We build robot welding cells for car bodies and need a floor-standing turntable that carries four welding fixtures and brings each in turn to the robots.
We will take 30 a year, one for each cell.

1. Carry a fixture of up to 1,000 kg on each of the four sides. Its centre of mass lies up to 350 mm outside its mounting plane, and its inertia about the table's axis is at most 3,000 kg m². Any side may be empty.
2. The fixtures exist. Their mounting planes are 1,250 mm from the axis. Each has a 37 mm back plate that hooks over two round 50 mm locators, 1,740 mm apart and 582 mm above the floor. It is then clamped with M16 screws in two rows 300 mm apart, plus M20 screws.
3. Turn endlessly either way at up to 34 degrees a second, with 8,800 N m continuous and 13,200 N m peak torque. A quarter turn takes 5 s at most.
4. Each station repeats within 0.5 mm at the locators.
5. When the cell's stop circuit removes power, the table stops and holds against 8,000 N m.
6. A signal independent of the drive control confirms that the table is within 3 mm of a station, measured 1 m from the axis.
7. Stand on a floor area of at most 3.4 m square, with the turning parts free to sweep beyond it, and no higher than 1,650 mm. The concrete is up to 5 mm out of level.
8. The site crane lifts 3,000 kg.
9. Supply is 400 V three-phase from our cabinet, plugged in at one place at floor level.
10. Fixture cables and hoses, up to 14 mm thick, come from an overhead rotary feed. Lead them, protected, to all four sides.
11. Expect weld spatter and grinding dust. Cover the gearing. Greasing must not stop production. The cell's fence keeps people out.
12. A failed drive must be exchangeable with the fixtures in place.

---

**What the fixtures do to the table**

Each fixture puts 10 kN at 1,250 + 350 = 1,600 mm from the axis. The worst tilt comes with two neighbouring sides loaded and two empty: 10 x 1.6 x 1.41 = 22.6 kN m.

The inertia is 12,000 kg m² for four fixtures, about 3,100 for the frame and its bearing ring, and about 1,500 for the motor rotors through the gearing: 16,600 in all. With ramps of 1.5 s, a quarter turn takes 90/34 + 1.5 = 4.1 s. It needs 16,600 x 0.593 / 1.5 = 6,600 N m. The rated 8,800 N m leaves 2,200 N m for bearing friction.

**A fixed centre inside a turning frame**

The locator height puts the frame's deck at 580 mm. Only 373 mm is left inside the base drum, too little for a geared motor that stands 805 mm tall. Drives outside the frame would stand in the fixtures' path and outgrow the floor area. So the drives stand upright in a fixed centre, and the frame turns round them.

A central post with a small gear is the alternative. It loses on play: 0.22 mm at a gear radius of 300 mm grows to 1.1 mm at the locators, which are 1,523 mm out. With inner teeth at 900 mm it is 0.37 mm.

One four-point ball slewing ring therefore carries everything, with a 1,960 mm raceway and 300 inner teeth of module 6. At the worst tilt its most loaded ball sees (39 + 4 x 22.6 / 1.96) / 96 / 0.71 = 1.25 kN. That is light for a 25 mm ball.

**Two drives, set against each other**

One drive leaves the 0.37 mm, plus its reducer's own play. A shot pin at each station would remove it, but adds an actuator and time to every index. Two drives remove it with parts that also make the torque.

Each has a 3 kW motor with 19.8 N m, a 27.56:1 gearbox and a 33-tooth pinion, 251:1 overall. Together they give 2 x 19.8 x 250.6 x 0.9 = 8,930 N m. At 1,450 rpm the table turns at 34.7 degrees a second. On arrival the inverters set the motors against each other with 8 N m each, which is 1,800 N m at the table. Then the 40 N m spring brakes close on that preload.

**Holding the pinion and setting its mesh**

Braking puts about 13 kN on each pinion: 40 x 27.56 / 0.099 m, over cos 20°, with losses helping. Hung below the gearbox alone, the pinion would overhang its lower bearing by 156 mm and load it with 24 kN. A 6314 bearing in the pedestal's bridge cuts the overhang to 85 mm. It takes 13 x 340 / 255 = 17 kN, against a static rating of 68 kN. An emergency stop's shock is estimated at 46 kN there and is still to be tested.

The gearbox is centred over this bearing by a 180 mm spigot. Shims under its feet take up its shaft-height tolerance, so the three bearings are not forced out of line.

Each pedestal swings about one dowel, 1.1 mm each way at the mesh. Sliding in slots would need guides to keep it square. One M12 screw pushes the pinion in and another draws it out. Five M16 screws then clamp the pedestal. Their lever arms about the dowel add up to 2.03 m, so at 100 kN each and a friction of 0.1 they hold 20 kN m, or 57 kN at the pinion.

**A frame that resists twist**

A fixture twists its side beam with 10 x 0.465 = 4.65 kN m. In a closed 250 x 150 x 10 tube that gives 7 MPa. An open channel of the same size would see about 250 MPa. Four mitred S355 tubes carry a 25 mm deck, corner plates and eight 40 mm face plates. Hardened pins in these are the locators. Their 38 mm necks leave the 37 mm hooks 1 mm.

**Standing on an uneven floor**

A 3,050 mm octagonal floor plate in three sections is anchored first. The base stands on it on eight M20 jack screws with a nominal 10 mm gap, which takes up the 5 mm. Retaining bars welded round the foot then fix its place.

**Station signal, lines and grease**

Encoders on the motors say which station it is. Three proximity switches, read by the cell's own controller, confirm that the table stands at one. Two of them, 24 mm apart, both face a 28 mm flag nose only within 2 mm of the station. The third reads a second nose.

Nothing electric of ours turns. Motor and switch cables run down inside the base to seven keyed sockets at its rear. The fixtures' lines enter a lidded sheet-steel duct round the frame through an opening 16 mm high in the clear. They leave by three grommets on each side.

Eight battery lubricators feed the raceway and both pinions. A sheet guard covers the gear teeth, and the deck covers the rest of the slewing ring but for eleven open holes of 14 to 22 mm.

**Processes for 30 a year**

Thirty bases do not justify casting patterns, so base, frame and pedestals are welded from laser- or plasma-cut plate and sawn stock. They are stress relieved, then milled and drilled. This asks for narrow raised seats and pads on the base, so that only these are faced there. The ring's seat and the drives' pads are faced in one set-up, which keeps the pinions parallel to the ring. Pins and shafts are turned and ground, and pinions are hobbed and case-hardened. Slewing ring, geared motors, bearings, trunking and lubricators are bought.

**Assembly and service**

Floor plate, base, slewing ring and frame go down in that order. Then come the guards, the two complete drives, switches, ducts and pins. The slewing ring's outer screws are reached through four key holes in the deck as the table is turned. Its inner screws need a front guard segment off. A drive of about 380 kg lifts straight out once its cables, five clamping screws and pull screw are free.

**Check against the brief**

- Payload: met in the frame; 7 MPa in the beams, 1.25 kN on the worst ball, and about 60 MPa in the deck, where 10 x 0.63 = 6.3 kN m bends a 1 m width of it. Its S355 yields at 345 MPa. The ring maker's load curve must still cover the balls.
- Fixture interface: met for the sizes given: planes at 1,250 mm, 50 mm locators 1,740 mm apart and 582 mm up, screw rows 300 mm apart. The spacing along the rows must be checked on the fixtures' drawings.
- Speed: met by calculation, 34.7 degrees a second, and endlessly, as no line of ours crosses to the frame.
- Continuous torque: not shown yet; 8,930 N m is only 1.5% over the need. The assumed efficiency of 0.9 is to be tested; below 0.887 the motors must grow.
- Peak torque: asks 29.3 N m of each motor, 1.48 times its rating; to be tested.
- Quarter turn: 4.1 s by calculation; to be tested with real friction, preloading and brake closing included.
- Repeatability of 0.5 mm: to be tested.
- Holding: met; one brake alone holds 40 x 250.6 = 10,000 N m. The shock of a stop from full speed is to be tested.
- Station signal: 2 mm by geometry; to be tested with the switches' real range.
- Space: met, 3,050 mm square on the floor and 1,453 mm high; the frame's corners sweep 3,480 mm above it.
- Floor level: met by the jack screws; 10 - 5 = 5 mm of gap is left.
- Crane: met; the heaviest lift is the base, about 2,500 kg.
- Supply: met, at one box; the cabinet must also hold the inverters and give 230 V and 24 V, which the buyer hasn't confirmed.
- Fixture lines: met from the duct's entry to its grommets, which are in its inner wall; the last stretch to each fixture is open, as is the one down from the overhead feed. Both need spatter-proof sleeves, not modelled yet.
- Dust and greasing: covered and automatic, but the deck's eleven holes still need plugs; the refill interval is to be tested.
- Drive exchange: met if the overhead feed leaves the crane room, a question for the buyer; the new drive's mesh and encoder reference must be set again.

Weak spots that stay open: there is no shot pin, so a push of more than about 2 x 1,800 = 3,600 N m, or 2.4 kN at a locator, can reopen the play. The flags carry no code, so only the encoders tell the stations apart. Nothing on the machine guards the frame's sweep, which relies on the cell's fence. The buyer must still say how hard the robots push and whether uncoded flags will do.

design.py (build123d, millimetres) builds the pieces and their assembly, and ends with product, the parts list, where each made piece names the folder of its shop programs. Its other words: bodies: what moves as one, the first standing still; joins: how the copies of a body hold; joints: a tree, each at 0 in the pose drawn; couples: gears, screws, belts and cables; cables: drawn only; order: each copy with the way it comes from, and how far; show: about six seconds of the product at work; stands: false if it is held, hung or bolted down; mounted: what a wall, door or bench holds; carries: the load of its use; yearly: how many are made in a year; spec: the ratings, loads, sizes and flows of such a product; drives: what moves each axis; tools: tool points with their payload. Part 1 of 4:

FILE: design.py
"""Four-station fixture turntable: a square frame on a slewing ring, turned by two upright geared motors."""
import math

from build123d import *


# ---------------------------------------------------------------- sizes
POSE = 3.5
BLIND = {"box": 18, "guard": 18, "rail": 21, "edge": 8, "distributor": 12, "block": 18, "post": 26, "clip": 12, "glands": 14, "sole": 22, "adjuster": 22, "lid": 12, "upright": 12}  # depths of the blind threads
PITCH = {4: 0.7, 5: 0.8, 6: 1, 8: 1.25, 10: 1.5, 12: 1.75, 16: 2, 20: 2.5, 24: 3}  # ISO 261 coarse
CLEAR = {4: 4.5, 5: 5.5, 6: 6.6, 8: 9, 10: 11, 12: 13.5, 16: 17.5, 20: 22}  # ISO 273 medium
DOWEL_D, DOWEL_L = 16, 60  # ISO 2338
DOWEL_SUNK, KNOCK_OUT_D = 25, 10  # a dowel stands on a step in the flange, and is driven out from below
LEAD_IN, EDGE_BREAK, RELIEF_R, RELIEF_DEPTH = 1, 0.5, 1, 0.3  # chamfers, and the groove in which a grinding wheel runs out
DEBURR = 0.3  # the cut edges of large plates are broken by hand before painting, wherever a hand meets them
CLINCH_D = 8.7  # hole for a self-clinching nut or standoff M6
FIT_UP = 1.5  # weld gap all round a plate that is set into another
STOCK = 5  # left on the faces that are machined once their weldment is stress relieved

# Floor plate
FLOOR_HALF, FLOOR_FLAT, FLOOR_T, FLOOR_SEAM, FLOOR_CORNER = 1525, 630, 20, 100, 20
ANCHOR_D, ANCHOR_SINK, ANCHOR_RIM, ANCHOR_END, ANCHOR_MID, ANCHOR_SEAM = 22, 44, 1385, 575, 325, 75
ANCHOR_SLANT, ANCHOR_CORNER = (770, 1080), 980
LEVEL_HOLE = (640, 1320)  # M16, for levelling screws
TIE_AT, TIE_REACH, TIE_NECK, TIE_EYE = 1457, 52, 10, (30, 22)  # pockets for the ties between the sections
BAR, BAR_LONG, BAR_SHORT = 35, 990, 950

# Base
LEVEL_GAP, FOOT_T, FOOT_HALF, FOOT_FLAT = 10, 30, 1250, 520
FOOT_BORE = 1400
FOOT_Z = FLOOR_T + LEVEL_GAP
FOOT_TOP = FOOT_Z + FOOT_T
JACK_AT, JACK_L = (215, 1155), 80
DECK_TOP, DECK_T = 580, 25
DECK_Z = DECK_TOP - DECK_T
SLEW_H, RING_H, SEAT_T = 63, 54, 9.5
FLANGE_T, FLANGE_R, LEDGE_R = 40, 1050, 770
FLANGE_TOP = DECK_Z - SLEW_H - 2 * SEAT_T
FLANGE_Z = FLANGE_TOP - FLANGE_T
LOBE_R, LOBE_AT, LOBE_ANGLES, LOBE_BLEND, LIFT_AT, LIFT_REAR = 110, 835, (8, 172, 210, 270, 330), 80, 775, (63, 410)
WALL_R, WALL_T, WALL_START = 790, 20, -75
WALL_H = FLANGE_Z - FOOT_TOP
HOSE_WINDOW, HOSE_WINDOW_Z, HOSE_ANGLES = (130, 60), 380, (-53, 7, 47)
HOSE_D, CLIP_R, HOSE_WAYS = 6, 850, (187, 227, 7, 307)  # the windows that the raceway's hoses take
CABLE_WINDOW, CABLE_WINDOW_Z = (270, 140), 160
GUSSET_T, GUSSET_ANGLE, GUSSET_TIP, GUSSET_TOE, GUSSET_KNEE = 20, 15, 1275, 60, (1000, 240)
INNER_TOP, INNER_T = 315, 40
INNER_WELL = (280, 620, 0)  # width, length, middle
INNER_WINDOWS = [[(270, 180), (270, 110), (470, -90), (570, -90), (560, 60), (500, 180)], [(290, -200), (540, -200), (480, -380), (290, -540)]]
INNER_SLOT, INNER_SLOT_AT = (280, 120), 690
CABLE_WAY, CABLE_WAY_Y = (140, 56), 731
GLAND_PLATE, GLAND_PLATE_HOLES, GLAND_THREAD = (200, 70, 8), 87, 1.5
POWER_DROP, NEAR_DROP, FAR_DROP = (54, 716), (18, 716), (30, 748)  # where the cables of the right motor go down
RIB_T, RIB_R, RIB_ANGLES = 20, 730, (210, 330)
STAND_ANGLES, NOSE_SPAN = (45, 135, 225, 315), 4
STAND_R, STAND_H = FOOT_BORE / 2 + 10, INNER_TOP - INNER_T - FOOT_TOP  # the inner deck lies on four stands while the wall is drawn round it
CROSS_Y, CROSS_T, CROSS_HALF, CROSS_NECK = 300, 20, 670, 700
CROSS_SLOTS = [(0, 390, 225, 68), (-350, 360, 100, 44), (435, 360, 100, 44)]  # x, z, length, height

# Slewing ring and its seats
MODULE, RING_TEETH, PINION_TEETH = 6, 300, 33
RING_PLAY, PINION_PLAY = 0.14, 0.08  # backlash, together 0.037 x module
HOB_FILLET = [(0, 0.3), (0.15, 0.08), (0.45, 0)]
RACE_R, RACE_GAP, BALL_D, BALLS, SLEW_R = 980, 2, 25, 96, 1045
OUTER_BOLT_R, INNER_BOLT_R, SLEW_BOLTS = 1020, 942, 36
BOLT_ANGLES = [(k + 0.5) * 360 / SLEW_BOLTS for k in range(SLEW_BOLTS)]
GREASE_ANGLES, GREASE_D = (190, 230, 10, 310), 6
DOWEL_ANGLE, CLOCKING_D = 70, 17  # one dowel, loose in each ring, only brings its screw holes into line
COUNTERBORE = (26, 17)  # DIN 974 for M16: the outer ring's screws stand clear of the deck
BASE_SEAT, FRAME_SEAT, SEAT_GAP = (990, 1045), (920, 970), 0.05
OUTER_PILOT, INNER_PILOT, PILOT_DEPTH, LIP_H, LIP_PLAY = 1037, 927, 5, 4, 0.2  # each ring is centred by its step on a lip of its seat
OUTER_LIP, INNER_LIP = OUTER_PILOT + LIP_PLAY, INNER_PILOT - LIP_PLAY
OUTER_Z = FLANGE_TOP + SEAT_T
INNER_Z = OUTER_Z + SLEW_H - RING_H
RACE_Z = OUTER_Z + SLEW_H / 2

# Turning frame
FACE_AT, FACE_T, FACE_L, FACE_H, FACE_Z = 1250, 40, 680, 350, 285
BEAM_OUT = FACE_AT - FACE_T
BEAM_W, BEAM_H, BEAM_WALL, BEAM_R = 150, 250, 10, 20
BEAM_HALF = BEAM_OUT - BEAM_W / 2
BEAM_VENTS = [(12, 100), (8, 15)]  # diameter, height over the middle
FACE_START = BEAM_OUT - FACE_L
FACE_MID = BEAM_OUT - FACE_L / 2
FACE_COLUMNS = (-315, -205, -95, 80, 195, 305)  # from the middle toward the corner
ROW_LOW, ROW_MID, ROW_SECOND, ROW_TOP = 25, 172, 280, 325
WINDOW, WINDOW_X, WINDOW_Y, WINDOW_R = (230, 190), 163, 158, 12
SLOT, SLOT_X, SLOT_YS, SLOT_R = (28, 76), 155, (87, 197), 10
FACE_A_M20 = [(x, y) for x in FACE_COLUMNS[3::2] for y in (ROW_SECOND, ROW_TOP)] + [(255, ROW_MID)]
FACE_B_M20 = [(-x, y) for x in FACE_COLUMNS[0:3:2] for y in (ROW_SECOND, ROW_TOP)] + [(-FACE_COLUMNS[5], ROW_MID)]
FACE_A_M16 = [(x, y) for x in FACE_COLUMNS for y in (ROW_LOW, ROW_TOP) if (x, y) not in FACE_A_M20]
FACE_B_M12 = [(-FACE_COLUMNS[5], ROW_LOW)]
FACE_B_M16 = [(-x, y) for x in FACE_COLUMNS for y in (ROW_LOW, ROW_TOP) if (-x, y) not in FACE_B_M20 + FACE_B_M12]
EDGE_HOLES, EDGE_HOLE_Z = [(8, -290), (6, -320)], 26  # thread and place on the top edge of face B
PIN_Y, PIN_D, PIN_L, COLLAR_D, COLLAR_T, COLLAR_EDGES = 297, 50, 38, 94, 18, (3, 2)
SHORT_PIN_L, SHORT_PIN_AT = 12, FACE_B_M20[2]  # a ninth pin is parked on one face, and is run down on its screw like a nut
SPIGOT_D, SPIGOT_L, SPIGOT_SEAT, SPIGOT_PLAY = 36, 10, 11, 0.03
FIXTURE_SCREW_L = PIN_L + FACE_T - 3
DECK_HALF, DECK_BORE_R = 1145, 915
CORNER_T, CORNER_IN, CORNER_BLEND, CORNER_POCKET, EYE_AT = 40, 1050, 60, 70, 1100
POCKETS = [(580, 655), (685, 765), (795, 935), (985, 1055)]
OPENING_D, OPENING_AT = 190, 930
KEY_HOLE_D, KEY_HOLE_ANGLE = 17, 45  # for the key to the outer ring's screws
SIGHT_R, SIGHT_D, SIGHT_ROW, SMALL_SIGHT_D, SMALL_SIGHT_ANGLE = 1000, 22, (0, 10, 20), 14, -5  # over the slewing ring's upper seal: a row on one side, and a small hole on each
PAD, PAD_T, PAD_R, PAD_AT, PAD_ANGLE, PAD_HOLES = (214, 138), 20, 15, 1118, 25, (80, 45)

# Cable duct
RAIL_L, RAIL_W, RAIL_H, RAIL_T, RAIL_AT = 170, 30, 20, 2, (555, 960)
RAIL_SCREW, DUCT_OUT, DUCT_FLAT, DUCT_W, DUCT_H, DUCT_T = 1180, 1150, 878, 50, 38, 1.5
DUCT_MID = DUCT_OUT - DUCT_W / 2
RAIL_Z = DECK_TOP + CORNER_T
DUCT_Z = RAIL_Z + RAIL_H
SLANT_OUT = (DUCT_OUT + DUCT_FLAT) / math.sqrt(2)
SLANT_HALF = (DUCT_OUT - DUCT_FLAT) / math.sqrt(2)
LONG_LOCKS, SHORT_LOCKS = (-655, -220, 220, 655), (-62, 62)
PORTS, PORT, PORT_R, GROMMET_LIP = (-570, -345, 55), (50, 24), 12, 3  # notches in the inner wall, where cables and hoses come and go
ENTRY, ENTRY_R, ENTRY_Z = (200, 22), 5, 20  # the long opening in the inner wall of one corner section, and its middle over the floor
LINK_T, LINK_H, LINK_LEG, LINK_HOLE, LINK_Z = 5, 24, 40, 22, 20

# Gear guard
GUARD_IN, GUARD_OUT, GUARD_TOP, GUARD_T, SKIRT_Z, GUARD_SEAM = 860, 970, 620, 3, 590, 0.05
GUARD_H = GUARD_TOP - GUARD_T - FLANGE_TOP
SIDE_SEAM = 6  # the side seams lie this far behind the middle
FRONT_SPAN, REAR_SPAN = 90 + SIDE_SEAM - 2 * GUARD_SEAM, 90 - SIDE_SEAM - 2 * GUARD_SEAM
CHEEK_ANGLE, CHEEK_SPAN, CHEEK_R, CHEEK_BACK_R, CHEEK_FACET = 25.5, 7.5, 785, 815, 18
SIDE_WALL, SHORT_WALL = 35.7, 28  # the pinion stands between them
TAB_IN, TAB_T, TAB_SPAN, TAB_HOLE_R, TAB_HOLE_ANGLE = 830, 5, 18, 845, 6
TAB_ANGLES = (16, 79, 101, 164, 189, 225, 255, 285, 315, 351)
LID, LID_HOLES, GAUGE_WAY_D = (100, 150, 3), (35, 60), 70  # a lid under each mesh, and behind it a way for a feeler gauge to the teeth

# Drives: a along the gearbox from the pinion, b away from the pedestal
PINION_AT, PINION_ANGLE, DRIVE_YAW = MODULE * (RING_TEETH - PINION_TEETH) / 2, 52, -33
SOLE_T, SOLE_PAD = 30, (50, 50, 5)
SOLE_FRONT = [(100, 550), (110, 352), (539, 293)]  # on the base
STOP_A, STOP_B, STOP_H, STOP_HOLE_A = (212, 272), (-117, -77), 50, 234  # the adjuster's stop stands on the sole's ear
SOLE_SIDE, SOLE_TOE = 222, (-250, -175, 10)  # outer edge; from a, to a, edge at b: the toe stands behind the drive's centre of mass
SOLE_EAR = [(SOLE_SIDE, STOP_B[0]), (STOP_A[1], STOP_B[0]), (STOP_A[1], STOP_B[1])]
SOLE_BACK = [(190, STOP_B[1]), (90, -172), (-90, -172), (SOLE_TOE[1], -85), (SOLE_TOE[1], SOLE_TOE[2]), (SOLE_TOE[0], SOLE_TOE[2]), (-380, -200), (-380, -250)]
STOP_BOLT = (STOP_HOLE_A, sum(STOP_B) / 2)
SOLE_FRONT_BOLTS, EAR_BOLT, SOLE_PIVOT, TOE_PAD = [(132, 398), (265, 457), (410, 342)], (200, -160), (-318, -155), (-205, -20)
SOLE_HOLE = 20  # wide: the drive swings 1.1 each way at the mesh
SOLE_Z = FLANGE_TOP + SOLE_PAD[2]
SOLE_TOP = SOLE_Z + SOLE_T
CASE_Z, CASE_H, CASE_HALF = 648, 245, 200
CASE_BOLTS = [(a, z) for a in (-255, 95) for z in (20, 225)]  # feet of the size 97 gearbox, 350 x 205
UPRIGHT_T, UPRIGHT_H, UPRIGHT_A, UPRIGHT_FLARE = 40, 394, (-370, 180), (215, 190)
UPRIGHT_WINDOW, UPRIGHT_THREADS = (-55, 110, 70), [(-315, 185), (-315, 300)]
LEDGE_H = CASE_Z - SOLE_TOP  # the gearbox's seat is milled down to here, and its feet stand on the ledge that is left
SHIM_W, SHIM_T = 50, 1  # a pack under each pair of feet makes up the gearbox's shaft height (ISO 496), so that only its spigot centres it
UPRIGHT_FACE = -CASE_HALF - SHIM_T
UPRIGHT_B = UPRIGHT_FACE - UPRIGHT_T
WEB_T, WEB_A, WEB_H, WEB_FOOT, WEB_HEAD = 20, -130, 384, 121, 85
FRONT_T, FRONT_ANGLE, FRONT_LAP, FRONT_WINDOW, FRONT_NOTCH = 15, 27, 18, (68, 70), 38
BRIDGE_Z, BRIDGE_T, BRIDGE_HALF, BRIDGE_SHOULDER, BRIDGE_NOSE = 585, 35, 153, 52, (50, 106)
BRIDGE_HOLES = [(125, 20), (125, -150)]  # for the screws that hold it on the mill
SUPPORT_BEARING, SUPPORT_FIT = (70, 150, 35), 0.02  # 6314-2RS in the bridge: m5 on the shaft, and free to slide in its H7 bore
CASE_SPIGOT, CASE_PLAY, BRIDGE_RECESS = 180, 0.05, 4  # the gearbox is centred over that bearing
SPIGOT_END = BRIDGE_Z + BRIDGE_T - BRIDGE_RECESS + 0.5 - CASE_Z
SHROUD_R, SHROUD_SPAN, SHROUD_H = 150, 215, 109
PINION_Z, PINION_W, PINION_L, PINION_BORE, HUB_D, HUB_R, TOOTH_LEAD = 488, 60, 97, 75, 120, 4, 2  # its hub ends at the bridge
HUB_NOSE, HUB_RELIEF = 94, 2  # abutment for a sealed 6314: the hub meets the inner ring only, and stands back from the seal
SHRINK = 0.06  # H6/s6: the pinion goes on at 150 C, and the fit alone carries 1.6 times the shock of an emergency stop
SHAFT_D, SHAFT_PLAY, SHAFT_COLLAR, SHAFT_HEAD, SHAFT_TOP = 70, 0.02, 86, 10, 862
SHAFT_Z = PINION_Z - SHAFT_HEAD
KEY_W, KEY_H, KEY_SUNK, KEY_HUB, KEY_R = 20, 12, 7.5, 4.9, 0.6  # DIN 6885 for shafts over 65 and to 75
KEYS = [(536, 80, PINION_BORE), (730, 140, SHAFT_D)]  # middle, length and the shaft's diameter
SHAFT_THREAD, END_D, END_T, END_SPIGOT, LOCK_T = 42, 90, 10, (SHAFT_D - 0.2, 14), 3.4  # DIN 332 DR M20
QUILL_D, QUILL_Z = 95, (-8, 230)
STAGES, SMALL_TEETH, LARGE_TEETH = (2.5, 3.5), 16, 84  # modules of the fast and the slow stage
LAY_A = -STAGES[1] * (SMALL_TEETH + LARGE_TEETH) / 2
MOTOR_A = LAY_A - STAGES[0] * (SMALL_TEETH + LARGE_TEETH) / 2
QUILL_BEARING, SMALL_BEARING = (95, 170, 32), (30, 72, 19)  # 6219 and 6306
QUILL_SEATS, LAY_SEATS, MOTOR_SEATS = (10, 194), (19, 195), (250, 503)
WHEEL_Z, WHEEL_W, WHEEL_ROOM = 52, 70, 6  # the output wheel, and the hollow for it in the cover
CASE_END, COVER_HALF, CASE_NOSE_R, CAP_D, CAP_T, CAP_PCD = 150, 178, 165, 280, 18, 236
FRAME_Z, CORE_Z, COWL_Z, COWL_W, COWL_CUT = (290, 500), (325, 465), (507, 577, 677, 805), 210, 42
BOX_Z, BOX_W, BOX_IN, BOX_OUT, GLAND_AT, GLAND_PITCH = (412, 505), 116, 106, 160, 134, 34
PLUG_Y, PLUG_Z, PLUG_L, COWL_SLOT = 30, 638, 40, (8, 660, 760)  # the encoder's own plug; width and ends of the slot in the cowls
POWER_CABLE, THIN_CABLE = 14, 8
LEAD_X, LEAD_Z, LEAD_WAY, LEAD_WAY_Y = 98, 481, (66, 30), -8  # the leads rise inside the cowls
STUD_D, STUD_ZS, STUD_PITCH, STUD_TOP, RECTIFIER_X, RECTIFIER_Z = 5, (437, 457), GLAND_PITCH / 2, 139, 140, 470
ADJUSTER, ADJUSTER_A, ADJUSTER_GAP, ADJUSTER_HOLES = (25, 60, 72), 256, 7, 20
PULL_Z, PUSH_Z, PULL_L, PUSH_L = SOLE_Z + SOLE_T / 2, 528, 70, 50
ADJUSTER_B = STOP_B[0] - ADJUSTER_GAP - ADJUSTER[0] / 2  # its screws lie along b, square to the line from the dowel: the upper one pushes the pinion into mesh, the lower one's nut draws it out
PULL_IN = 16  # of the lower screw in the sole
NOZZLES = [(-118, -47), (114, -55)]
NOZZLE_BORE, SPOUT_BORE, SPOUT_Z, SPOUT_L = 3, 2.5, 44, 19

# Lubricators
LUBE_Z, LUBE_OUT, LUBE_HOLES, LUBE_OUTLET = FLANGE_TOP + GUARD_H / 2, 50, 24, -34
LUBE_NECK, LUBE_PITCH = 13.2, 1.34  # G 1/4
WALL_LUBES = (8, 46)  # from the side seams
CROSS_LUBES, CROSS_LUBE_Z = [(-445, -1), (-260, 1), (355, -1), (515, 1)], 440  # place and the way that it points

# Station switches
POST, POST_Y, POST_HOLES = (100, 60), -815, (38, 17)
ARM_Z, ARM_T, ARM_W, ARM_Y, ARM_R, ARM_LOBE = 630, 20, 110, (-1020, -785), 25, (-105, -955, -900)  # the lobe's edge, and where it and its run-out end
POST_H = ARM_Z - FLANGE_TOP
ARM_TOP = ARM_Z + ARM_T
PLINTH, PLINTH_CORNER = (ARM_W, 35, 15), 10
BLOCK_W, BLOCK_T, BLOCK_H, BLOCK_HOLES = 50, 25, 100, (-15, 15)
BLOCK_Y, BLOCK_Z = ARM_Y[0] + BLOCK_T / 2, ARM_TOP + PLINTH[2]
SWITCH_FACE, SWITCH_GAP, SWITCH_L = 1024, 2, 62
SWITCH_AT = [(-12, 725), (12, 725), (0, 704)]  # x, z: the upper pair are both on only within 2 of a station; the lower one is the second channel
SWITCH_SEATS = SWITCH_AT + [(-12, 750)]  # the highest is a spare
FENDER_T, FENDER_Y, FENDER_H, FENDER_FOOT, FENDER_ROOF, FENDER_X, FENDER_HOLES = 5, -968, 95, 38, 62, (27, ARM_W / 2), (34, 48)
HOOD_T, HOOD_Y, HOOD_H, HOOD_FOOT, HOOD_ROOF, HOOD_X, HOOD_WIDE, HOOD_HOLES = 3, -925, 130, 45, 100, (10, ARM_W / 2), -BLOCK_W / 2, (20, 45)
FENDER_HOLE_Y, HOOD_HOLE_Y, HOOD_NECK = FENDER_Y + 26, HOOD_Y + 30, 20
HUB_HOLES, HUB_Y, HUB_PITCH, HUB_PORTS = (488, 612), 0, 21, 5  # heights and place of the distributor's screws, and its ports
FLAG_AT, FLAG_BAR, FLAG_FOOT, FLAG_FOOT_HOLES, FLAG_HEAD, FLAG_HOLES = 1065, 25, (110, 30, 8), 42, (60, 25, 20), 20
FLAG_Z, FLAG_T, FLAG_NOSE, HEAD_NOSE = 722, 5, (28, 14), 14
FLAG_POST_Z = DECK_TOP + FLAG_FOOT[2]
FLAG_POST_L = FLAG_Z - FLAG_HEAD[2] - FLAG_POST_Z
FLAG_REACH = FLAG_AT - SWITCH_FACE - SWITCH_GAP  # from the post's middle to the tips of its two noses

# Connection box
CONNECTION, CONNECTION_Y, CONNECTION_T, CONNECTION_R = (280, 120, 180), 940, 5, 10
CONNECTION_BACK, CONNECTION_FRONT = CONNECTION_Y - CONNECTION[1] / 2, CONNECTION_Y + CONNECTION[1] / 2
CONNECTION_FLOOR, CONNECTION_TOP = FOOT_TOP + CONNECTION_T, FOOT_TOP + CONNECTION[2]
CONNECTION_SCREW, CONNECTION_BOSS, GASKET, GASKET_GROOVE = (105, 915), 13, (2.4, 2), (3.6, 1.6)
SOCKET_D, SOCKET_PITCH = 25, 1.5
POWER_SOCKET, NEAR_SOCKET, FAR_SOCKET, SIGNAL_SOCKET = (45, 125), (95, 160), (55, 200), (0, 165)
SOCKETS = [(way * x, z) for x, z in (POWER_SOCKET, NEAR_SOCKET, FAR_SOCKET) for way in (1, -1)] + [SIGNAL_SOCKET]
SOCKET_L, EARTH_AT, LUG_T, LUG_L = 12, (105, 955), 1, 22
ENTRIES = [25, 25] + [16] * (len(SOCKETS) - 2)  # thread of the gland behind each socket

UP = (Align.CENTER, Align.CENTER, Align.MIN)
DOWN = (Align.CENTER, Align.CENTER, Align.MAX)


# ---------------------------------------------------------------- patterns and shared outlines
def polar(r, angle):
    return r * math.cos(math.radians(angle)), r * math.sin(math.radians(angle))


def turned(point, angle):
    c, s = polar(1, angle)
    return point[0] * c - point[1] * s, point[0] * s + point[1] * c


def fourfold(points):
    return [turned(p, 90 * k) for k in range(4) for p in points]


def both(points):
    return [(way * x, y) for way in (1, -1) for x, y in points]


def by_drive(a, b):
    """A point of the right-hand drive, on the base."""
    (x, y), (u, v) = polar(PINION_AT, PINION_ANGLE), turned((a, b), DRIVE_YAW)
    return x + u, y + v


def octagon(half, flat):
    return fourfold([(half, -flat), (half, flat)])


def sector(inner, outer, start, end):
    with BuildSketch() as s:
        with BuildLine():
            ThreePointArc(*[polar(outer, a) for a in (start, (start + end) / 2, end)])
            Line(polar(outer, end), polar(inner, end))
            ThreePointArc(*[polar(inner, a) for a in (end, (start + end) / 2, start)])
            Line(polar(inner, start), polar(outer, start))
        make_face()
    return s.sketch


def half_section(points):
    """An outline of (radius, height) points, to be revolved about Z."""
    with BuildSketch(Plane.XZ) as s:
        Polygon(*points, align=None)
    return s.sketch


def tapped_hole(size, depth):
    """A blind thread below z = 0, with its deeper tapping hole."""
    core, drilled = (size - PITCH[size]) / 2, depth + 3 * PITCH[size]
    with BuildPart() as p:
        revolve(half_section([(0, 0), (size / 2, 0), (size / 2, -depth), (core, -depth), (core, -drilled), (0, -drilled - 0.6 * core)]), Axis.Z)
    return p.part


def drilled_hole(d, depth):
    """A blind hole below z = 0 that ends in the drill's point."""
    with BuildPart() as p:
        revolve(half_section([(0, 0), (d / 2, 0), (d / 2, -depth), (0, -depth - 0.3 * d)]), Axis.Z)
    return p.part


def top_edges(part):
    """The edges of a plate's upper face."""
    return part.faces().sort_by(Axis.Z)[-1].edges()


def rim_edges(part):
    """The edges of both its faces."""
    return part.faces().sort_by(Axis.Z)[0].edges() + top_edges(part)


def left_hand(part):
    with BuildPart() as p:
        add(mirror(part, Plane.YZ, mode=Mode.PRIVATE))
    return p.part


def bend_ends(path, radius):
    """For each corner of a sheet's middle line: where its bend starts and ends, and its angle."""
    bends = []
    for a, b, c in zip(path, path[1:], path[2:]):
        into, out = (Vector(b) - Vector(a)).normalized(), (Vector(c) - Vector(b)).normalized()
        angle = math.atan2(into.cross(out).Z, into.dot(out))
        back = radius * math.tan(abs(angle) / 2)
        bends.append((Vector(b) - into * back, Vector(b) + out * back, math.degrees(angle)))
    return bends


def bent_section(path, t):
    """The section in XZ of a sheet of thickness t along its middle line, bent at an inside radius of t."""
    bends = bend_ends(path, 1.5 * t)
    legs = list(zip([Vector(path[0])] + [b[1] for b in bends], [b[0] for b in bends] + [Vector(path[-1])]))
    lefts = [Vector(0, 0, 1).cross(b - a).normalized() * t / 2 for a, b in legs]
    with BuildSketch(Plane.XZ) as s:
        with BuildLine():
            for side in (1, -1):
                for (a, b), left in zip(legs, lefts):
                    Line(a + left * side, b + left * side)
                for k, (a, b, _) in enumerate(bends):
                    TangentArc(a + lefts[k] * side, b + lefts[k + 1] * side, tangent=legs[k][1] - legs[k][0])
            Line(legs[0][0] + lefts[0], legs[0][0] - lefts[0])
            Line(legs[-1][1] + lefts[-1], legs[-1][1] - lefts[-1])
        make_face()
    return s.sketch


def gear_outline(module, teeth, thinner, addendum=1.0, dedendum=1.25, steps=5, rounded=()):
    """Involute teeth of 20 degrees, the first on +X; rounded: three points of the root's rounding, up from the root and out from the flank, in modules."""
    pitch = module * teeth / 2
    base, tip, root = pitch * math.cos(math.radians(20)), pitch + addendum * module, pitch - dedendum * module

    def half(r):
        involute = [math.tan(a) - a for a in (math.radians(20), math.acos(min(base / r, 1)))]
        return math.degrees((math.pi * module / 2 - thinner) / (2 * pitch) + involute[0] - involute[1])

    foot = [(r, half(r) + math.degrees(out * module / r)) for up, out in rounded for r in [root + up * module]] or [(root, half(root))]
    start = max(base, foot[-1][0])
    radii = [start + (tip - start) * k / (steps - 1) for k in range(steps)]
    edges = []
    for k in range(teeth):
        at, following = 360 * k / teeth, 360 * (k + 1) / teeth
        for side in (-1, 1):
            flank, rounding = [polar(r, at + side * half(r)) for r in radii], [polar(r, at + side * a) for r, a in foot]
            edges += [Edge.make_three_point_arc(*flank[i:i + 3]) for i in range(0, steps - 1, 2)]
            if rounded:
                edges.append(Edge.make_three_point_arc(*rounding))
            elif root < base:
                edges.append(Edge.make_line(rounding[0], flank[0]))
        edges.append(Edge.make_three_point_arc(*[polar(tip, at + side * half(tip)) for side in (-1, 0, 1)]))
        edges.append(Edge.make_three_point_arc(*[polar(root, a) for a in (at + foot[0][1], (at + following) / 2, following - foot[0][1])]))
    return Face(Wire(edges))


ANCHORS_SLANT = [ANCHOR_SLANT, (ANCHOR_CORNER, ANCHOR_CORNER), ANCHOR_SLANT[::-1]]
ANCHORS_FRONT = [(x, -ANCHOR_RIM) for x in (ANCHOR_SEAM, ANCHOR_MID, ANCHOR_END)] + [(x, -y) for x, y in ANCHORS_SLANT]
ANCHORS_FRONT += [(ANCHOR_RIM, y) for y in (-ANCHOR_END, FLOOR_SEAM - ANCHOR_SEAM - 300, FLOOR_SEAM - ANCHOR_SEAM)]
ANCHORS_REAR = both([(ANCHOR_RIM, FLOOR_SEAM + ANCHOR_SEAM), (ANCHOR_RIM, ANCHOR_END), *ANCHORS_SLANT, (ANCHOR_END, ANCHOR_RIM), (ANCHOR_MID, ANCHOR_RIM)])
LEVELS_FRONT = [(LEVEL_HOLE[0], -LEVEL_HOLE[1]), (LEVEL_HOLE[1], -LEVEL_HOLE[0])]
LEVELS_REAR = both([LEVEL_HOLE, LEVEL_HOLE[::-1]])
JACKS = fourfold(both([JACK_AT]))
CONNECTION_SCREWS = both([CONNECTION_SCREW])
CONNECTION_CORNERS = both([(CONNECTION[0] / 2 - CONNECTION_BOSS, CONNECTION_Y + way * (CONNECTION[1] / 2 - CONNECTION_BOSS)) for way in (1, -1)])
EARTH_SCREWS = both([EARTH_AT])
GLAND_PLATE_SCREWS = both([(GLAND_PLATE_HOLES, CABLE_WAY_Y)])
LARGE_GLANDS, SMALL_GLANDS = both([POWER_DROP]), both([NEAR_DROP, FAR_DROP])
CLIP_HOLES = [polar(CLIP_R, a) for a in HOSE_WAYS]
OUTER_BOLTS = [polar(OUTER_BOLT_R, a) for a in BOLT_ANGLES]
INNER_BOLTS = [polar(INNER_BOLT_R, a) for a in BOLT_ANGLES]
OUTER_DOWEL, INNER_DOWEL = polar(OUTER_BOLT_R, DOWEL_ANGLE), polar(INNER_BOLT_R, DOWEL_ANGLE)
SOLE = SOLE_FRONT + [by_drive(*p) for p in SOLE_EAR + SOLE_BACK]
SOLE_BOLTS, SOLE_DOWEL = SOLE_FRONT_BOLTS + [by_drive(*EAR_BOLT)], by_drive(*SOLE_PIVOT)
STOP_SCREW = by_drive(*STOP_BOLT)
SOLE_THREAD, SETTING_WAY = (*by_drive(ADJUSTER_A, STOP_B[0]), PULL_Z - SOLE_Z), (*polar(1, DRIVE_YAW - 90), 0)
FLANGE_DOWELS = [OUTER_DOWEL] + both([SOLE_DOWEL])
LID_SCREWS = [(x * LID_HOLES[0], y * LID_HOLES[1]) for x in (-1, 1) for y in (-1, 1)]
MESH_R = MODULE * RING_TEETH / 2
GAUGE_WAYS = both([polar(MESH_R, PINION_ANGLE)])
GAUGE_LID_SCREWS = both([turned((MESH_R + x, y), PINION_ANGLE) for x, y in LID_SCREWS])
GREASE_PORTS = [polar(OUTER_BOLT_R, a) for a in GREASE_ANGLES]
NOZZLE_PORTS = both([by_drive(*p) for p in NOZZLES])
TAB_HOLES = [polar(TAB_HOLE_R, way * TAB_HOLE_ANGLE) for way in (-1, 1)]
TAB_SCREWS = [turned(p, a) for a in TAB_ANGLES for p in TAB_HOLES]
LIFT_HOLES = [polar(LIFT_AT, a) for a in LOBE_ANGLES if a != 270] + both([LIFT_REAR])
POST_PATTERN = both([(POST_HOLES[0], way * POST_HOLES[1]) for way in (1, -1)])
POST_SCREWS = [(x, POST_Y + y) for x, y in POST_PATTERN]
ADJUSTER_FEET = [by_drive(ADJUSTER_A + way * ADJUSTER_HOLES, ADJUSTER_B) for way in (-1, 1)]
ADJUSTER_SCREWS = both(ADJUSTER_FEET)
BASE_SEAT_HOLES = [polar(OUTER_BOLT_R, a) for a in sorted({*BOLT_ANGLES[:SLEW_BOLTS // 4], *(a % 90 for a in (DOWEL_ANGLE, *GREASE_ANGLES))})]
FRAME_SEAT_HOLES = [polar(INNER_BOLT_R, 90 - a) for a in sorted({*BOLT_ANGLES[:SLEW_BOLTS // 4], DOWEL_ANGLE}, reverse=True)]
KEY_HOLES = fourfold([polar(OUTER_BOLT_R, KEY_HOLE_ANGLE)])
SIGHT_HOLES, SMALL_SIGHT_HOLES = [polar(SIGHT_R, a) for a in SIGHT_ROW], fourfold([polar(SIGHT_R, SMALL_SIGHT_ANGLE)])
OPEN_DECK_HOLES = [(KEY_HOLE_D, KEY_HOLES), (SIGHT_D, SIGHT_HOLES), (SMALL_SIGHT_D, SMALL_SIGHT_HOLES)]
FLAG_SCREWS = fourfold(both([(FLAG_FOOT_HOLES, -FLAG_AT)]))
PAD_ANGLES = [90 * k + way * PAD_ANGLE for k in range(4) for way in (-1, 1)]
PAD_THREADS = [(x * PAD_HOLES[0], y * PAD_HOLES[1]) for x in (-1, 1) for y in (-1, 1)]
RAIL_THREADS = [p for u in RAIL_AT for v in (DUCT_MID, RAIL_SCREW) for p in ((u, v), (v, u))]
CROSS_THREADS = [(x, CROSS_LUBE_Z - INNER_TOP + way * LUBE_HOLES) for x, _ in CROSS_LUBES for way in (-1, 1)]
WALL_NUTS = [(a, GUARD_H / 2 + way * LUBE_HOLES) for a in WALL_LUBES for way in (-1, 1)]
UPRIGHT_HOLES = [(a, CASE_Z + z - SOLE_TOP) for a, z in CASE_BOLTS]
CAP_HOLES = [polar(CAP_PCD / 2, 45 + 90 * k) for k in range(4)]
BRIDGE = [(-BRIDGE_HALF, UPRIGHT_FACE + STOCK), (BRIDGE_HALF, UPRIGHT_FACE + STOCK), (BRIDGE_HALF, BRIDGE_SHOULDER), BRIDGE_NOSE, (-BRIDGE_NOSE[0], BRIDGE_NOSE[1]), (-BRIDGE_HALF, BRIDGE_SHOULDER)]
BLOCK_SCREWS = [(x, BLOCK_Y) for x in BLOCK_HOLES]
ARM_HOOD_HOLES, ARM_FENDER_HOLES = [(x, HOOD_HOLE_Y) for x in HOOD_HOLES], [(x, FENDER_HOLE_Y) for x in FENDER_HOLES]


# ---------------------------------------------------------------- floor plate
def floor_section(outline, ties, anchors, levels):
    with BuildPart() as p:
        with BuildSketch() as s:
            Polygon(*outline, align=None)
            fillet(s.vertices(), FLOOR_CORNER)
            for at, angle in ties:
                with Locations(Location(at, angle)):
                    Rectangle(2 * TIE_REACH, TIE_NECK, mode=Mode.SUBTRACT)
                    with Locations((TIE_REACH, 0)):
                        RectangleRounded(*TIE_EYE, 3, mode=Mode.SUBTRACT)
        extrude(amount=FLOOR_T)
        chamfer(top_edges(p), DEBURR)
        with Locations(*[(x, y, FLOOR_T) for x, y in anchors]):
            CounterSinkHole(ANCHOR_D / 2, ANCHOR_SINK / 2, counter_sink_angle=90)
        with Locations(*levels):
            Hole(16 / 2)
    return p.part


def make_floor_plate_right():
    outline = [(0.5, -FLOOR_HALF), (FLOOR_FLAT, -FLOOR_HALF), (FLOOR_HALF, -FLOOR_FLAT), (FLOOR_HALF, FLOOR_SEAM - 0.5), (0.5, FLOOR_SEAM - 0.5)]
    return floor_section(outline, [((0, -TIE_AT), 0), ((TIE_AT, FLOOR_SEAM), -90)], ANCHORS_FRONT, LEVELS_FRONT)


def make_floor_plate_left():
    return left_hand(make_floor_plate_right())


def make_floor_plate_rear():  # in one section
    right = [(FLOOR_HALF, FLOOR_SEAM + 0.5), (FLOOR_HALF, FLOOR_FLAT), (FLOOR_FLAT, FLOOR_HALF)]
    outline = right + [(-x, y) for x, y in right[::-1]]
    return floor_section(outline, [((way * TIE_AT, FLOOR_SEAM), 90) for way in (1, -1)], ANCHORS_REAR, LEVELS_REAR)


def retaining_bar(length):
    with BuildPart() as p:
        Box(length, BAR, BAR)
    return p.part


def make_long_bar():
    return retaining_bar(BAR_LONG)


def make_short_bar():
    return retaining_bar(BAR_SHORT)


# ---------------------------------------------------------------- base
def make_base_foot():
    with BuildPart() as p:
        with BuildSketch() as s:
            Polygon(*octagon(FOOT_HALF, FOOT_FLAT), align=None)
            fillet(s.vertices(), 40)
            Circle(FOOT_BORE / 2, mode=Mode.SUBTRACT)
        extrude(amount=FOOT_T)
        chamfer(top_edges(p), DEBURR)
        with Locations(*JACKS):
            Hole(20 / 2)
        with Locations(*[(x, y, FOOT_T) for x, y in CONNECTION_SCREWS + EARTH_SCREWS]):
            add(tapped_hole(8, BLIND["box"]), mode=Mode.SUBTRACT)
    return p.part


WALL_WINDOWS = [(a - WALL_START, HOSE_WINDOW_Z - FOOT_TOP, *HOSE_WINDOW) for a in HOSE_ANGLES] + [(90 - WALL_START, CABLE_WINDOW_Z - FOOT_TOP, *CABLE_WINDOW)]


def make_base_wall():
    middle = WALL_R + WALL_T / 2
    with BuildPart() as p:
        extrude(sector(WALL_R, WALL_R + WALL_T, 0, 180), WALL_H)
        for angle, z, length, height in WALL_WINDOWS:  # cut in the flat, so their ends stand square to the wall
            reach = math.degrees((length - height) / 2 / middle)
            extrude(Pos(0, 0, z - height / 2) * sector(WALL_R - 5, WALL_R + WALL_T + 5, angle - reach, angle + reach), height, mode=Mode.SUBTRACT)
            for end in (angle - reach, angle + reach):
                for r in (middle - WALL_T, middle + WALL_T):
                    with BuildSketch(Plane((*polar(r, end), z), x_dir=polar(1, end + 90), z_dir=polar(1, end))):
                        Ellipse(r * math.tan(height / 2 / middle), height / 2)
                loft(ruled=True, mode=Mode.SUBTRACT)
    return p.part


def make_gusset():
    heel = WALL_R + WALL_T
    with BuildPart() as p:
        with BuildSketch():
            Polygon((0, 0), (GUSSET_TIP - heel, 0), (GUSSET_TIP - heel, GUSSET_TOE), (GUSSET_KNEE[0] - heel, GUSSET_KNEE[1]), (GUSSET_KNEE[0] - heel, WALL_H), (0, WALL_H), align=None)
        extrude(amount=GUSSET_T)
        chamfer(rim_edges(p), DEBURR)
    return p.part


def make_inner_deck():
    with BuildPart() as p:
        with BuildSketch() as windows:
            for outline in INNER_WINDOWS:
                Polygon(*outline, align=None)
            fillet(windows.vertices(), 20)
            with Locations((INNER_SLOT_AT, 0)):
                SlotOverall(*INNER_SLOT, rotation=90)
            mirror(about=Plane.YZ)
            with Locations((0, INNER_WELL[2])):
                RectangleRounded(*INNER_WELL[:2], 20)
            with Locations((0, WALL_R)):
                RectangleRounded(CABLE_WAY[0], 2 * (WALL_R - CABLE_WAY_Y) + CABLE_WAY[1], 20)
        Cylinder(WALL_R - FIT_UP, INNER_T, align=UP)
        extrude(amount=INNER_T, mode=Mode.SUBTRACT)
        chamfer([e for face in p.faces().filter_by(Plane.XY) for window in face.inner_wires() for e in window.edges()], DEBURR)
        for angle in STAND_ANGLES:  # each half of the wall is drawn up against two noses, and its seams take up the rest
            extrude(sector(WALL_R - 10, WALL_R, angle - NOSE_SPAN / 2, angle + NOSE_SPAN / 2), INNER_T)
    return p.part


def make_inner_rib():
    with BuildPart() as p:
        Box(WALL_R - FIT_UP - RIB_R, FLANGE_Z - INNER_TOP, RIB_T, align=Align.MIN)
    return p.part


def make_deck_stand():
    with BuildPart() as p:
        Box(WALL_R - FIT_UP - STAND_R, STAND_H, RIB_T, align=Align.MIN)
    return p.part


def make_cross_beam():
    neck, top = FLANGE_Z - INNER_TOP, FLANGE_TOP - INNER_TOP
    right = [(CROSS_NECK, 0), (CROSS_NECK, neck), (CROSS_HALF - 2, neck), (CROSS_HALF - 2, top)]
    with BuildPart() as p:
        with BuildSketch():
            Polygon(*right, *[(-x, y) for x, y in right[::-1]], align=None)
            for x, z, length, height in CROSS_SLOTS:
                with Locations((x, z - INNER_TOP)):
                    SlotOverall(length, height, mode=Mode.SUBTRACT)
        extrude(amount=CROSS_T)
        chamfer(top_edges(p), DEBURR)
        with Locations(*CROSS_THREADS):
            Hole(6 / 2)
    return p.part


def make_base_flange():
    chord = CROSS_Y + CROSS_T
    with BuildSketch() as opening:
        Circle(LEDGE_R)
        with Locations(*[polar(LOBE_AT, a) for a in LOBE_ANGLES]):
            Circle(LOBE_R, mode=Mode.SUBTRACT)
        fillet([v for v in opening.vertices() if abs(math.hypot(v.X, v.Y) - LEDGE_R) < 0.01 and abs(v.Y) > 1], LOBE_BLEND)
        with BuildSketch(mode=Mode.SUBTRACT):
            Polygon((-800, 190), (-CROSS_HALF, 260), (-CROSS_HALF, chord), (CROSS_HALF, chord), (CROSS_HALF, 260), (800, 190), (800, 800), (-800, 800), align=None)
    with BuildPart() as p:
        with BuildSketch():
            Circle(FLANGE_R)
            add(opening.sketch, mode=Mode.SUBTRACT)
            with Locations((0, CABLE_WAY_Y)):
                RectangleRounded(*CABLE_WAY, 20, mode=Mode.SUBTRACT)
            with Locations(*GAUGE_WAYS):
                Circle(GAUGE_WAY_D / 2, mode=Mode.SUBTRACT)
        extrude(amount=FLANGE_T)
        chamfer(rim_edges(p), DEBURR)
        for size, places in ((16, OUTER_BOLTS + both([*SOLE_BOLTS, STOP_SCREW])), (KNOCK_OUT_D, FLANGE_DOWELS), (20, LIFT_HOLES), (10, GREASE_PORTS + NOZZLE_PORTS)):
            with Locations(*places):
                Hole(size / 2)
        for depth, places in ((BLIND["guard"], TAB_SCREWS), (BLIND["post"], POST_SCREWS), (BLIND["adjuster"], ADJUSTER_SCREWS)):
            with Locations(*[(x, y, FLANGE_T) for x, y in places]):
                add(tapped_hole(8, depth), mode=Mode.SUBTRACT)
        with Locations(*[(x, y, FLANGE_T) for x, y in FLANGE_DOWELS]):
            add(drilled_hole(DOWEL_D, DOWEL_SUNK), mode=Mode.SUBTRACT)
        with Locations(*[(x, y, FLANGE_T) for x, y in GLAND_PLATE_SCREWS]):
            add(tapped_hole(6, BLIND["glands"]), mode=Mode.SUBTRACT)
        for depth, places in ((BLIND["clip"], CLIP_HOLES), (BLIND["lid"], GAUGE_LID_SCREWS)):
            with Locations(*[Plane((x, y, 0), z_dir=(0, 0, -1)) for x, y in places]):
                add(tapped_hole(6, depth), mode=Mode.SUBTRACT)
    return p.part


def make_sole_pad():  # faced with the slewing ring's seat, so the pinions stand parallel to the ring
    with BuildPart() as p:
        Box(*SOLE_PAD, align=UP)
        Hole(CLEAR[16] / 2)
    return p.part


def make_gland_plate():
    length, width, t = GLAND_PLATE
    with BuildPart() as p:
        with BuildSketch():
            with Locations((0, CABLE_WAY_Y)):
                RectangleRounded(length, width, 10)
        extrude(amount=t)
        for size, places in ((25, LARGE_GLANDS), (16, SMALL_GLANDS), (CLEAR[6], GLAND_PLATE_SCREWS)):
            with Locations(*places):
                Hole(size / 2)
    return p.part


def seat_segment(plain, rim, lip, holes):
    """Its back on z = 0; the centring lip stands from radius lip out or in to the rim."""
    top, lead = SEAT_T + LIP_H, math.copysign(LEAD_IN, rim - lip)
    section = half_section([(plain, 0), (rim, 0), (rim, top), (lip + lead, top), (lip, top - LEAD_IN), (lip, SEAT_T), (plain, SEAT_T)])
    with BuildPart() as p:
        revolve(Rot(0, 0, SEAT_GAP) * section, Axis.Z, 90 - 2 * SEAT_GAP)
        with Locations(*holes):
            Hole(CLEAR[16] / 2)
    return p.part


def make_base_seat():
    return seat_segment(*BASE_SEAT, OUTER_LIP, BASE_SEAT_HOLES)


def make_frame_seat():  # it hangs upside down under the deck
    return seat_segment(*FRAME_SEAT[::-1], INNER_LIP, FRAME_SEAT_HOLES)


# ---------------------------------------------------------------- slewing ring
def raceway(height):
    with BuildSketch(Plane.XZ) as s:
        with Locations((RACE_R, height)):
            Circle(BALL_D / 2 + 0.1)
    return s.sketch


def make_slewing_outer_ring():
    inside = RACE_R + RACE_GAP
    with BuildPart() as p:
        revolve(half_section([(inside, 0), (OUTER_PILOT - LEAD_IN, 0), (OUTER_PILOT, LEAD_IN), (OUTER_PILOT, PILOT_DEPTH), (SLEW_R, PILOT_DEPTH),
                              (SLEW_R, RING_H - 1), (SLEW_R - 1, RING_H), (inside, RING_H)]), Axis.Z)
        revolve(raceway(RACE_Z - OUTER_Z), Axis.Z, mode=Mode.SUBTRACT)
        with Locations(*[(x, y, RING_H) for x, y in OUTER_BOLTS]):
            CounterBoreHole(CLEAR[16] / 2, COUNTERBORE[0] / 2, COUNTERBORE[1])
        with Locations(Plane((*OUTER_DOWEL, 0), z_dir=(0, 0, -1))):
            CounterSinkHole(CLOCKING_D / 2, CLOCKING_D / 2 + LEAD_IN, counter_sink_angle=90)
        for angle in GREASE_ANGLES:
            with Locations(polar(OUTER_BOLT_R, angle)):
                Cylinder(GREASE_D / 2, RACE_Z - OUTER_Z + GREASE_D, align=UP, mode=Mode.SUBTRACT)
            with Locations(Plane((*polar(RACE_R, angle), RACE_Z - OUTER_Z), z_dir=polar(1, angle))):
                Cylinder(2, OUTER_BOLT_R - RACE_R, align=UP, mode=Mode.SUBTRACT)
    return p.part


def make_slewing_inner_ring():
    outside, step = RACE_R - RACE_GAP, RING_H - PILOT_DEPTH
    with BuildPart() as p:
        revolve(half_section([(0, 0), (outside, 0), (outside, RING_H), (INNER_PILOT + LEAD_IN, RING_H), (INNER_PILOT, RING_H - LEAD_IN), (INNER_PILOT, step), (0, step)]), Axis.Z)
        revolve(raceway(RACE_Z - INNER_Z), Axis.Z, mode=Mode.SUBTRACT)
        with Locations(*[(x, y, RING_H) for x, y in INNER_BOLTS]):
            Hole(16 / 2, 32)
        with Locations((*INNER_DOWEL, RING_H)):
            CounterSinkHole(CLOCKING_D / 2, CLOCKING_D / 2 + LEAD_IN, 30, 90)
        extrude(gear_outline(MODULE, RING_TEETH, -RING_PLAY, 1.25, 0.9, 3), RING_H, dir=(0, 0, 1), mode=Mode.SUBTRACT, clean=False)
    return p.part


def make_slewing_balls():
    with BuildPart() as p:
        revolve(half_section([(RACE_R - 1, -4), (RACE_R + 1, -4), (RACE_R + 1, 4), (RACE_R - 1, 4)]), Axis.Z)  # cage
        with PolarLocations(RACE_R, BALLS, 1):
            Sphere(BALL_D / 2)
    return p.part


def make_slewing_upper_seal():
    r = RACE_R - RACE_GAP
    with BuildPart() as p:
        revolve(half_section([(r, 3), (r + 5, 3), (r + 9, -1.1), (r + 11, -1.1), (r + 12, 1), (r + 6, 7), (r, 7)]), Axis.Z)
    return p.part


def make_slewing_lower_seal():
    r = RACE_R + RACE_GAP
    with BuildPart() as p:
        revolve(half_section([(r, -3), (r - 5, -3), (r - 9, 1.1), (r - 11, 1.1), (r - 12, -1), (r - 6, -7), (r, -7)]), Axis.Z)
    return p.part


# ---------------------------------------------------------------- turning frame
def make_side_beam():
    with BuildPart() as p:
        with BuildSketch(Plane.YZ):
            RectangleRounded(BEAM_W, BEAM_H, BEAM_R)
            RectangleRounded(BEAM_W - 2 * BEAM_WALL, BEAM_H - 2 * BEAM_WALL, BEAM_R - BEAM_WALL, mode=Mode.SUBTRACT)
        extrude(amount=BEAM_OUT + 10, both=True)
        for way in (1, -1):
            split(bisect_by=Plane((way * BEAM_HALF, 0, 0), z_dir=(-way, -1, 0)))
        for d, z in BEAM_VENTS:
            with Locations(Plane((0, -BEAM_W / 2, z), z_dir=(0, -1, 0))):
                Hole(d / 2, 2 * BEAM_WALL)
    return p.part


def corner_outline():
    """The comb of ribs and pockets behind the two faces of a corner."""
    pocket = BEAM_OUT - DECK_HALF
    with BuildSketch() as s:
        Polygon((FACE_START, CORNER_IN), (CORNER_IN, CORNER_IN), (CORNER_IN, FACE_START), (BEAM_OUT, FACE_START), (BEAM_OUT, BEAM_OUT), (FACE_START, BEAM_OUT), align=None)
        fillet(s.vertices().sort_by_distance((CORNER_IN, CORNER_IN, 0))[0], CORNER_BLEND)
        for start, end in POCKETS:
            with Locations(Location(((start + end) / 2, BEAM_OUT)), Location((BEAM_OUT, (start + end) / 2), 90)):
                RectangleRounded(end - start, 2 * pocket, 3, mode=Mode.SUBTRACT)
        with Locations((BEAM_OUT, BEAM_OUT)):
            RectangleRounded(2 * CORNER_POCKET, 2 * CORNER_POCKET, 3, mode=Mode.SUBTRACT)
    return s.sketch

def make_corner_plate():
    with BuildPart() as p:
        extrude(corner_outline(), CORNER_T)
        chamfer(top_edges(p), DEBURR)
        with Locations((EYE_AT, EYE_AT)):
            Hole(24 / 2)
        with Locations(*[(x, y, CORNER_T) for x, y in RAIL_THREADS]):
            add(tapped_hole(6, BLIND["rail"]), mode=Mode.SUBTRACT)
    return p.part


def make_deck():
    with BuildPart() as p:
        with BuildSketch():
            Rectangle(2 * DECK_HALF, 2 * DECK_HALF)
            with PolarLocations(0, 4):
                add(corner_outline())
            Circle(DECK_BORE_R, mode=Mode.SUBTRACT)
            with Locations(*fourfold([(OPENING_AT, OPENING_AT)])):
                Circle(OPENING_D / 2, mode=Mode.SUBTRACT)
            with Locations(*[Location(polar(PAD_AT + FIT_UP, a), a + 90) for a in PAD_ANGLES]):  # the pads are let in, against the inner edge of wider windows
                RectangleRounded(PAD[0] + 2 * FIT_UP, PAD[1] + 2 * FIT_UP, PAD_R, mode=Mode.SUBTRACT)
        extrude(amount=DECK_T)
        chamfer(top_edges(p), DEBURR)
        for size, places in ((CLEAR[16], INNER_BOLTS), (DOWEL_D, [INNER_DOWEL]), (8, FLAG_SCREWS)):
            with Locations(*places):
                Hole(size / 2)
        for size, places in OPEN_DECK_HOLES:
            with Locations(*[(x, y, DECK_T) for x, y in places]):
                CounterSinkHole(size / 2, size / 2 + EDGE_BREAK, counter_sink_angle=90)
    return p.part


def make_deck_pad():
    with BuildPart() as p:
        with BuildSketch():
            RectangleRounded(*PAD, PAD_R)
        extrude(amount=PAD_T)
        with Locations(*PAD_THREADS):
            Hole(10 / 2)
    return p.part


def face_plate(windows, slots, m12, m16, m20, edge_holes):
    with BuildSketch() as slot:
        RectangleRounded(*SLOT, SLOT_R)
    with BuildPart() as p:
        with BuildSketch():
            Rectangle(FACE_L, FACE_H, align=(Align.CENTER, Align.MIN))
            with Locations(*[(x, WINDOW_Y) for x in windows]):
                RectangleRounded(*WINDOW, WINDOW_R, mode=Mode.SUBTRACT)
        extrude(amount=FACE_T)
        chamfer(rim_edges(p) + p.edges().filter_by(Axis.Z).filter_by(lambda e: abs(e.center().X) > FACE_L / 2 - 1), DEBURR)
        for y in slots:
            extrude(Pos(SLOT_X, y) * slot.sketch, FACE_T, mode=Mode.SUBTRACT)
            chamfer(p.edges(Select.LAST).group_by(Axis.Z)[-1], DEBURR)
        for size, places in ((12, m12), (16, m16), (20, m20)):
            for x, y in places:
                with Locations((x, y, FACE_T)):
                    CounterSinkHole(size / 2, size / 2 + EDGE_BREAK, counter_sink_angle=90)
        with Locations((0, PIN_Y, FACE_T)):
            Hole(20 / 2)
            Hole(SPIGOT_D / 2, SPIGOT_SEAT)
        chamfer(p.edges().filter_by(GeomType.CIRCLE).filter_by(lambda e: abs(e.radius - SPIGOT_D / 2) < 0.01).sort_by(Axis.Z)[-1], EDGE_BREAK)
        for size, x in edge_holes:
            with Locations(Plane((x, FACE_H, EDGE_HOLE_Z), z_dir=(0, 1, 0))):
                add(tapped_hole(size, BLIND["edge"]), mode=Mode.SUBTRACT)
    return p.part


def make_face_plate_a():
    return face_plate([-WINDOW_X], SLOT_YS, [], FACE_A_M16, FACE_A_M20, [])


def make_face_plate_b():
    return face_plate([-WINDOW_X, WINDOW_X], [], FACE_B_M12, FACE_B_M16, FACE_B_M20, EDGE_HOLES)


def make_locating_pin():
    bore, spigot, shank, collar, top = CLEAR[20] / 2, (SPIGOT_D - SPIGOT_PLAY) / 2, PIN_D / 2, COLLAR_D / 2, PIN_L + COLLAR_T
    with BuildPart() as p:
        revolve(half_section([(bore, -SPIGOT_L), (spigot - LEAD_IN, -SPIGOT_L), (spigot, LEAD_IN - SPIGOT_L), (spigot, 0), (shank, 0), (shank, PIN_L), (collar - COLLAR_EDGES[0], PIN_L),
                              (collar, PIN_L + COLLAR_EDGES[0]), (collar, top - COLLAR_EDGES[1]), (collar - COLLAR_EDGES[1], top), (bore, top)]), Axis.Z)
        with BuildSketch(Plane.XZ):  # reliefs for the grinding wheel
            with Locations(*[(r + RELIEF_R - RELIEF_DEPTH, shoulder - RELIEF_R) for r, shoulder in ((spigot, 0), (shank, PIN_L))]):
                Circle(RELIEF_R)
        revolve(axis=Axis.Z, mode=Mode.SUBTRACT)
    return p.part


def make_short_pin():
    bore, neck, collar, top, (under, over) = 20 / 2, PIN_D / 2, COLLAR_D / 2, SHORT_PIN_L + COLLAR_T, COLLAR_EDGES
    with BuildPart() as p:
        revolve(half_section([(bore, 0), (neck - LEAD_IN, 0), (neck, LEAD_IN), (neck, SHORT_PIN_L), (collar - under, SHORT_PIN_L), (collar, SHORT_PIN_L + under),
                              (collar, top - over), (collar - over, top), (bore, top)]), Axis.Z)
    return p.part


# ---------------------------------------------------------------- cable duct: lengths of stock trunking, each along X with its outer wall toward -Y
MITRE_ANGLE, MITRE_GAP = 22.5, 0.3
MITRE = math.tan(math.radians(MITRE_ANGLE))
LINK_PATH = [(-LINK_LEG, 0), (0, 0), polar(LINK_LEG, 45)]
LINK_SCREW = LINK_HOLE - (DUCT_T + LINK_T / 2) * MITRE


def mitred(half):
    """The plan of a section whose outer wall reaches to half."""
    outer, inner = half - MITRE_GAP, half - MITRE_GAP - DUCT_W * MITRE
    with BuildSketch() as s:
        Polygon((-outer, -DUCT_W / 2), (outer, -DUCT_W / 2), (inner, DUCT_W / 2), (-inner, DUCT_W / 2), align=None)
    return s.sketch


def port_outline(grown=0):
    """A notch that hangs from y = 0."""
    with BuildSketch() as s:
        Rectangle(PORT[0] + 2 * grown, PORT[1] + grown, align=(Align.CENTER, Align.MAX))
        fillet(s.vertices().group_by(Axis.Y)[0], PORT_R + grown)
    return s.sketch


def on_inner_wall(x, z):
    """Its Z points into the duct."""
    return Location(Plane((x, DUCT_W / 2, z), x_dir=(1, 0, 0), z_dir=(0, -1, 0)))


def entry_outline(grown=0):
    with BuildSketch() as s:
        RectangleRounded(ENTRY[0] + 2 * grown, ENTRY[1] + 2 * grown, ENTRY_R + grown)
    return s.sketch


def duct(half, locks, feet=(), openings=()):
    with BuildPart() as p:
        extrude(mitred(half), DUCT_H)
        with Locations((0, 0, DUCT_T)):
            Box(2 * half, DUCT_W - 2 * DUCT_T, DUCT_H, align=UP, mode=Mode.SUBTRACT)
        with Locations(*[(x, 0) for x in locks]):
            Hole(CLINCH_D / 2)
        for x in feet:
            with Locations((x, 0)):
                Hole(CLEAR[6] / 2)
        with Locations(*[Plane((way * (half - LINK_HOLE), -DUCT_W / 2, LINK_Z), z_dir=(0, -1, 0)) for way in (1, -1)]):
            Hole(CLEAR[5] / 2, 2 * DUCT_T)
        for opening in openings:
            extrude(opening, 2 * DUCT_T, both=True, mode=Mode.SUBTRACT)
    return p.part


def make_duct_grommet():
    with BuildPart() as p:
        extrude(port_outline(), DUCT_T)
        for z in (-DUCT_T, DUCT_T):
            extrude(Pos(0, 0, z) * port_outline(GROMMET_LIP), DUCT_T)
        with BuildSketch():
            with Locations((0, -PORT[1] / 2)):
                SlotOverall(PORT[0] - 2 * GROMMET_LIP, PORT[1] - 2 * GROMMET_LIP)
        extrude(amount=2 * DUCT_T, both=True, mode=Mode.SUBTRACT)
    return p.part


def make_entry_grommet():
    with BuildPart() as p:
        extrude(entry_outline(), DUCT_T)
        extrude(entry_outline(GROMMET_LIP), -DUCT_T)
        extrude(Pos(0, 0, DUCT_T) * entry_outline(0.5), DUCT_T)  # the bead that snaps behind the wall
        extrude(entry_outline(-GROMMET_LIP), 2 * DUCT_T, both=True, mode=Mode.SUBTRACT)
    return p.part


def duct_lid(half, locks):
    with BuildPart() as p:
        extrude(mitred(half), DUCT_T)
        chamfer(top_edges(p), DEBURR)
        with Locations(*[(x, 0) for x in locks]):
            Hole(CLEAR[6] / 2)
    return p.part


def make_long_duct():
    return duct(DUCT_FLAT, LONG_LOCKS, (-RAIL_AT[0], RAIL_AT[0]), [on_inner_wall(x, DUCT_H) * port_outline() for x in PORTS])


def make_short_duct():
    return duct(SLANT_HALF, SHORT_LOCKS)


def make_entry_duct():
    return duct(SLANT_HALF, SHORT_LOCKS, openings=[on_inner_wall(0, ENTRY_Z) * entry_outline()])


def make_long_lid():
    return duct_lid(DUCT_FLAT, LONG_LOCKS)


def make_short_lid():
    return duct_lid(SLANT_HALF, SHORT_LOCKS)


LINK_THREADS = [((-LINK_SCREW, 0, 0), (0, 0, -1)), ((polar(LINK_SCREW, 45)[0], 0, polar(LINK_SCREW, 45)[1]), (polar(1, -45)[0], 0, polar(1, -45)[1]))]  # middle, outward


def make_duct_link():
    with BuildPart() as p:
        extrude(bent_section(LINK_PATH, LINK_T), LINK_H / 2, both=True)
        with Locations(*[Plane(at, z_dir=way) for at, way in LINK_THREADS]):
            Hole(5 / 2, LINK_T)
    return p.part
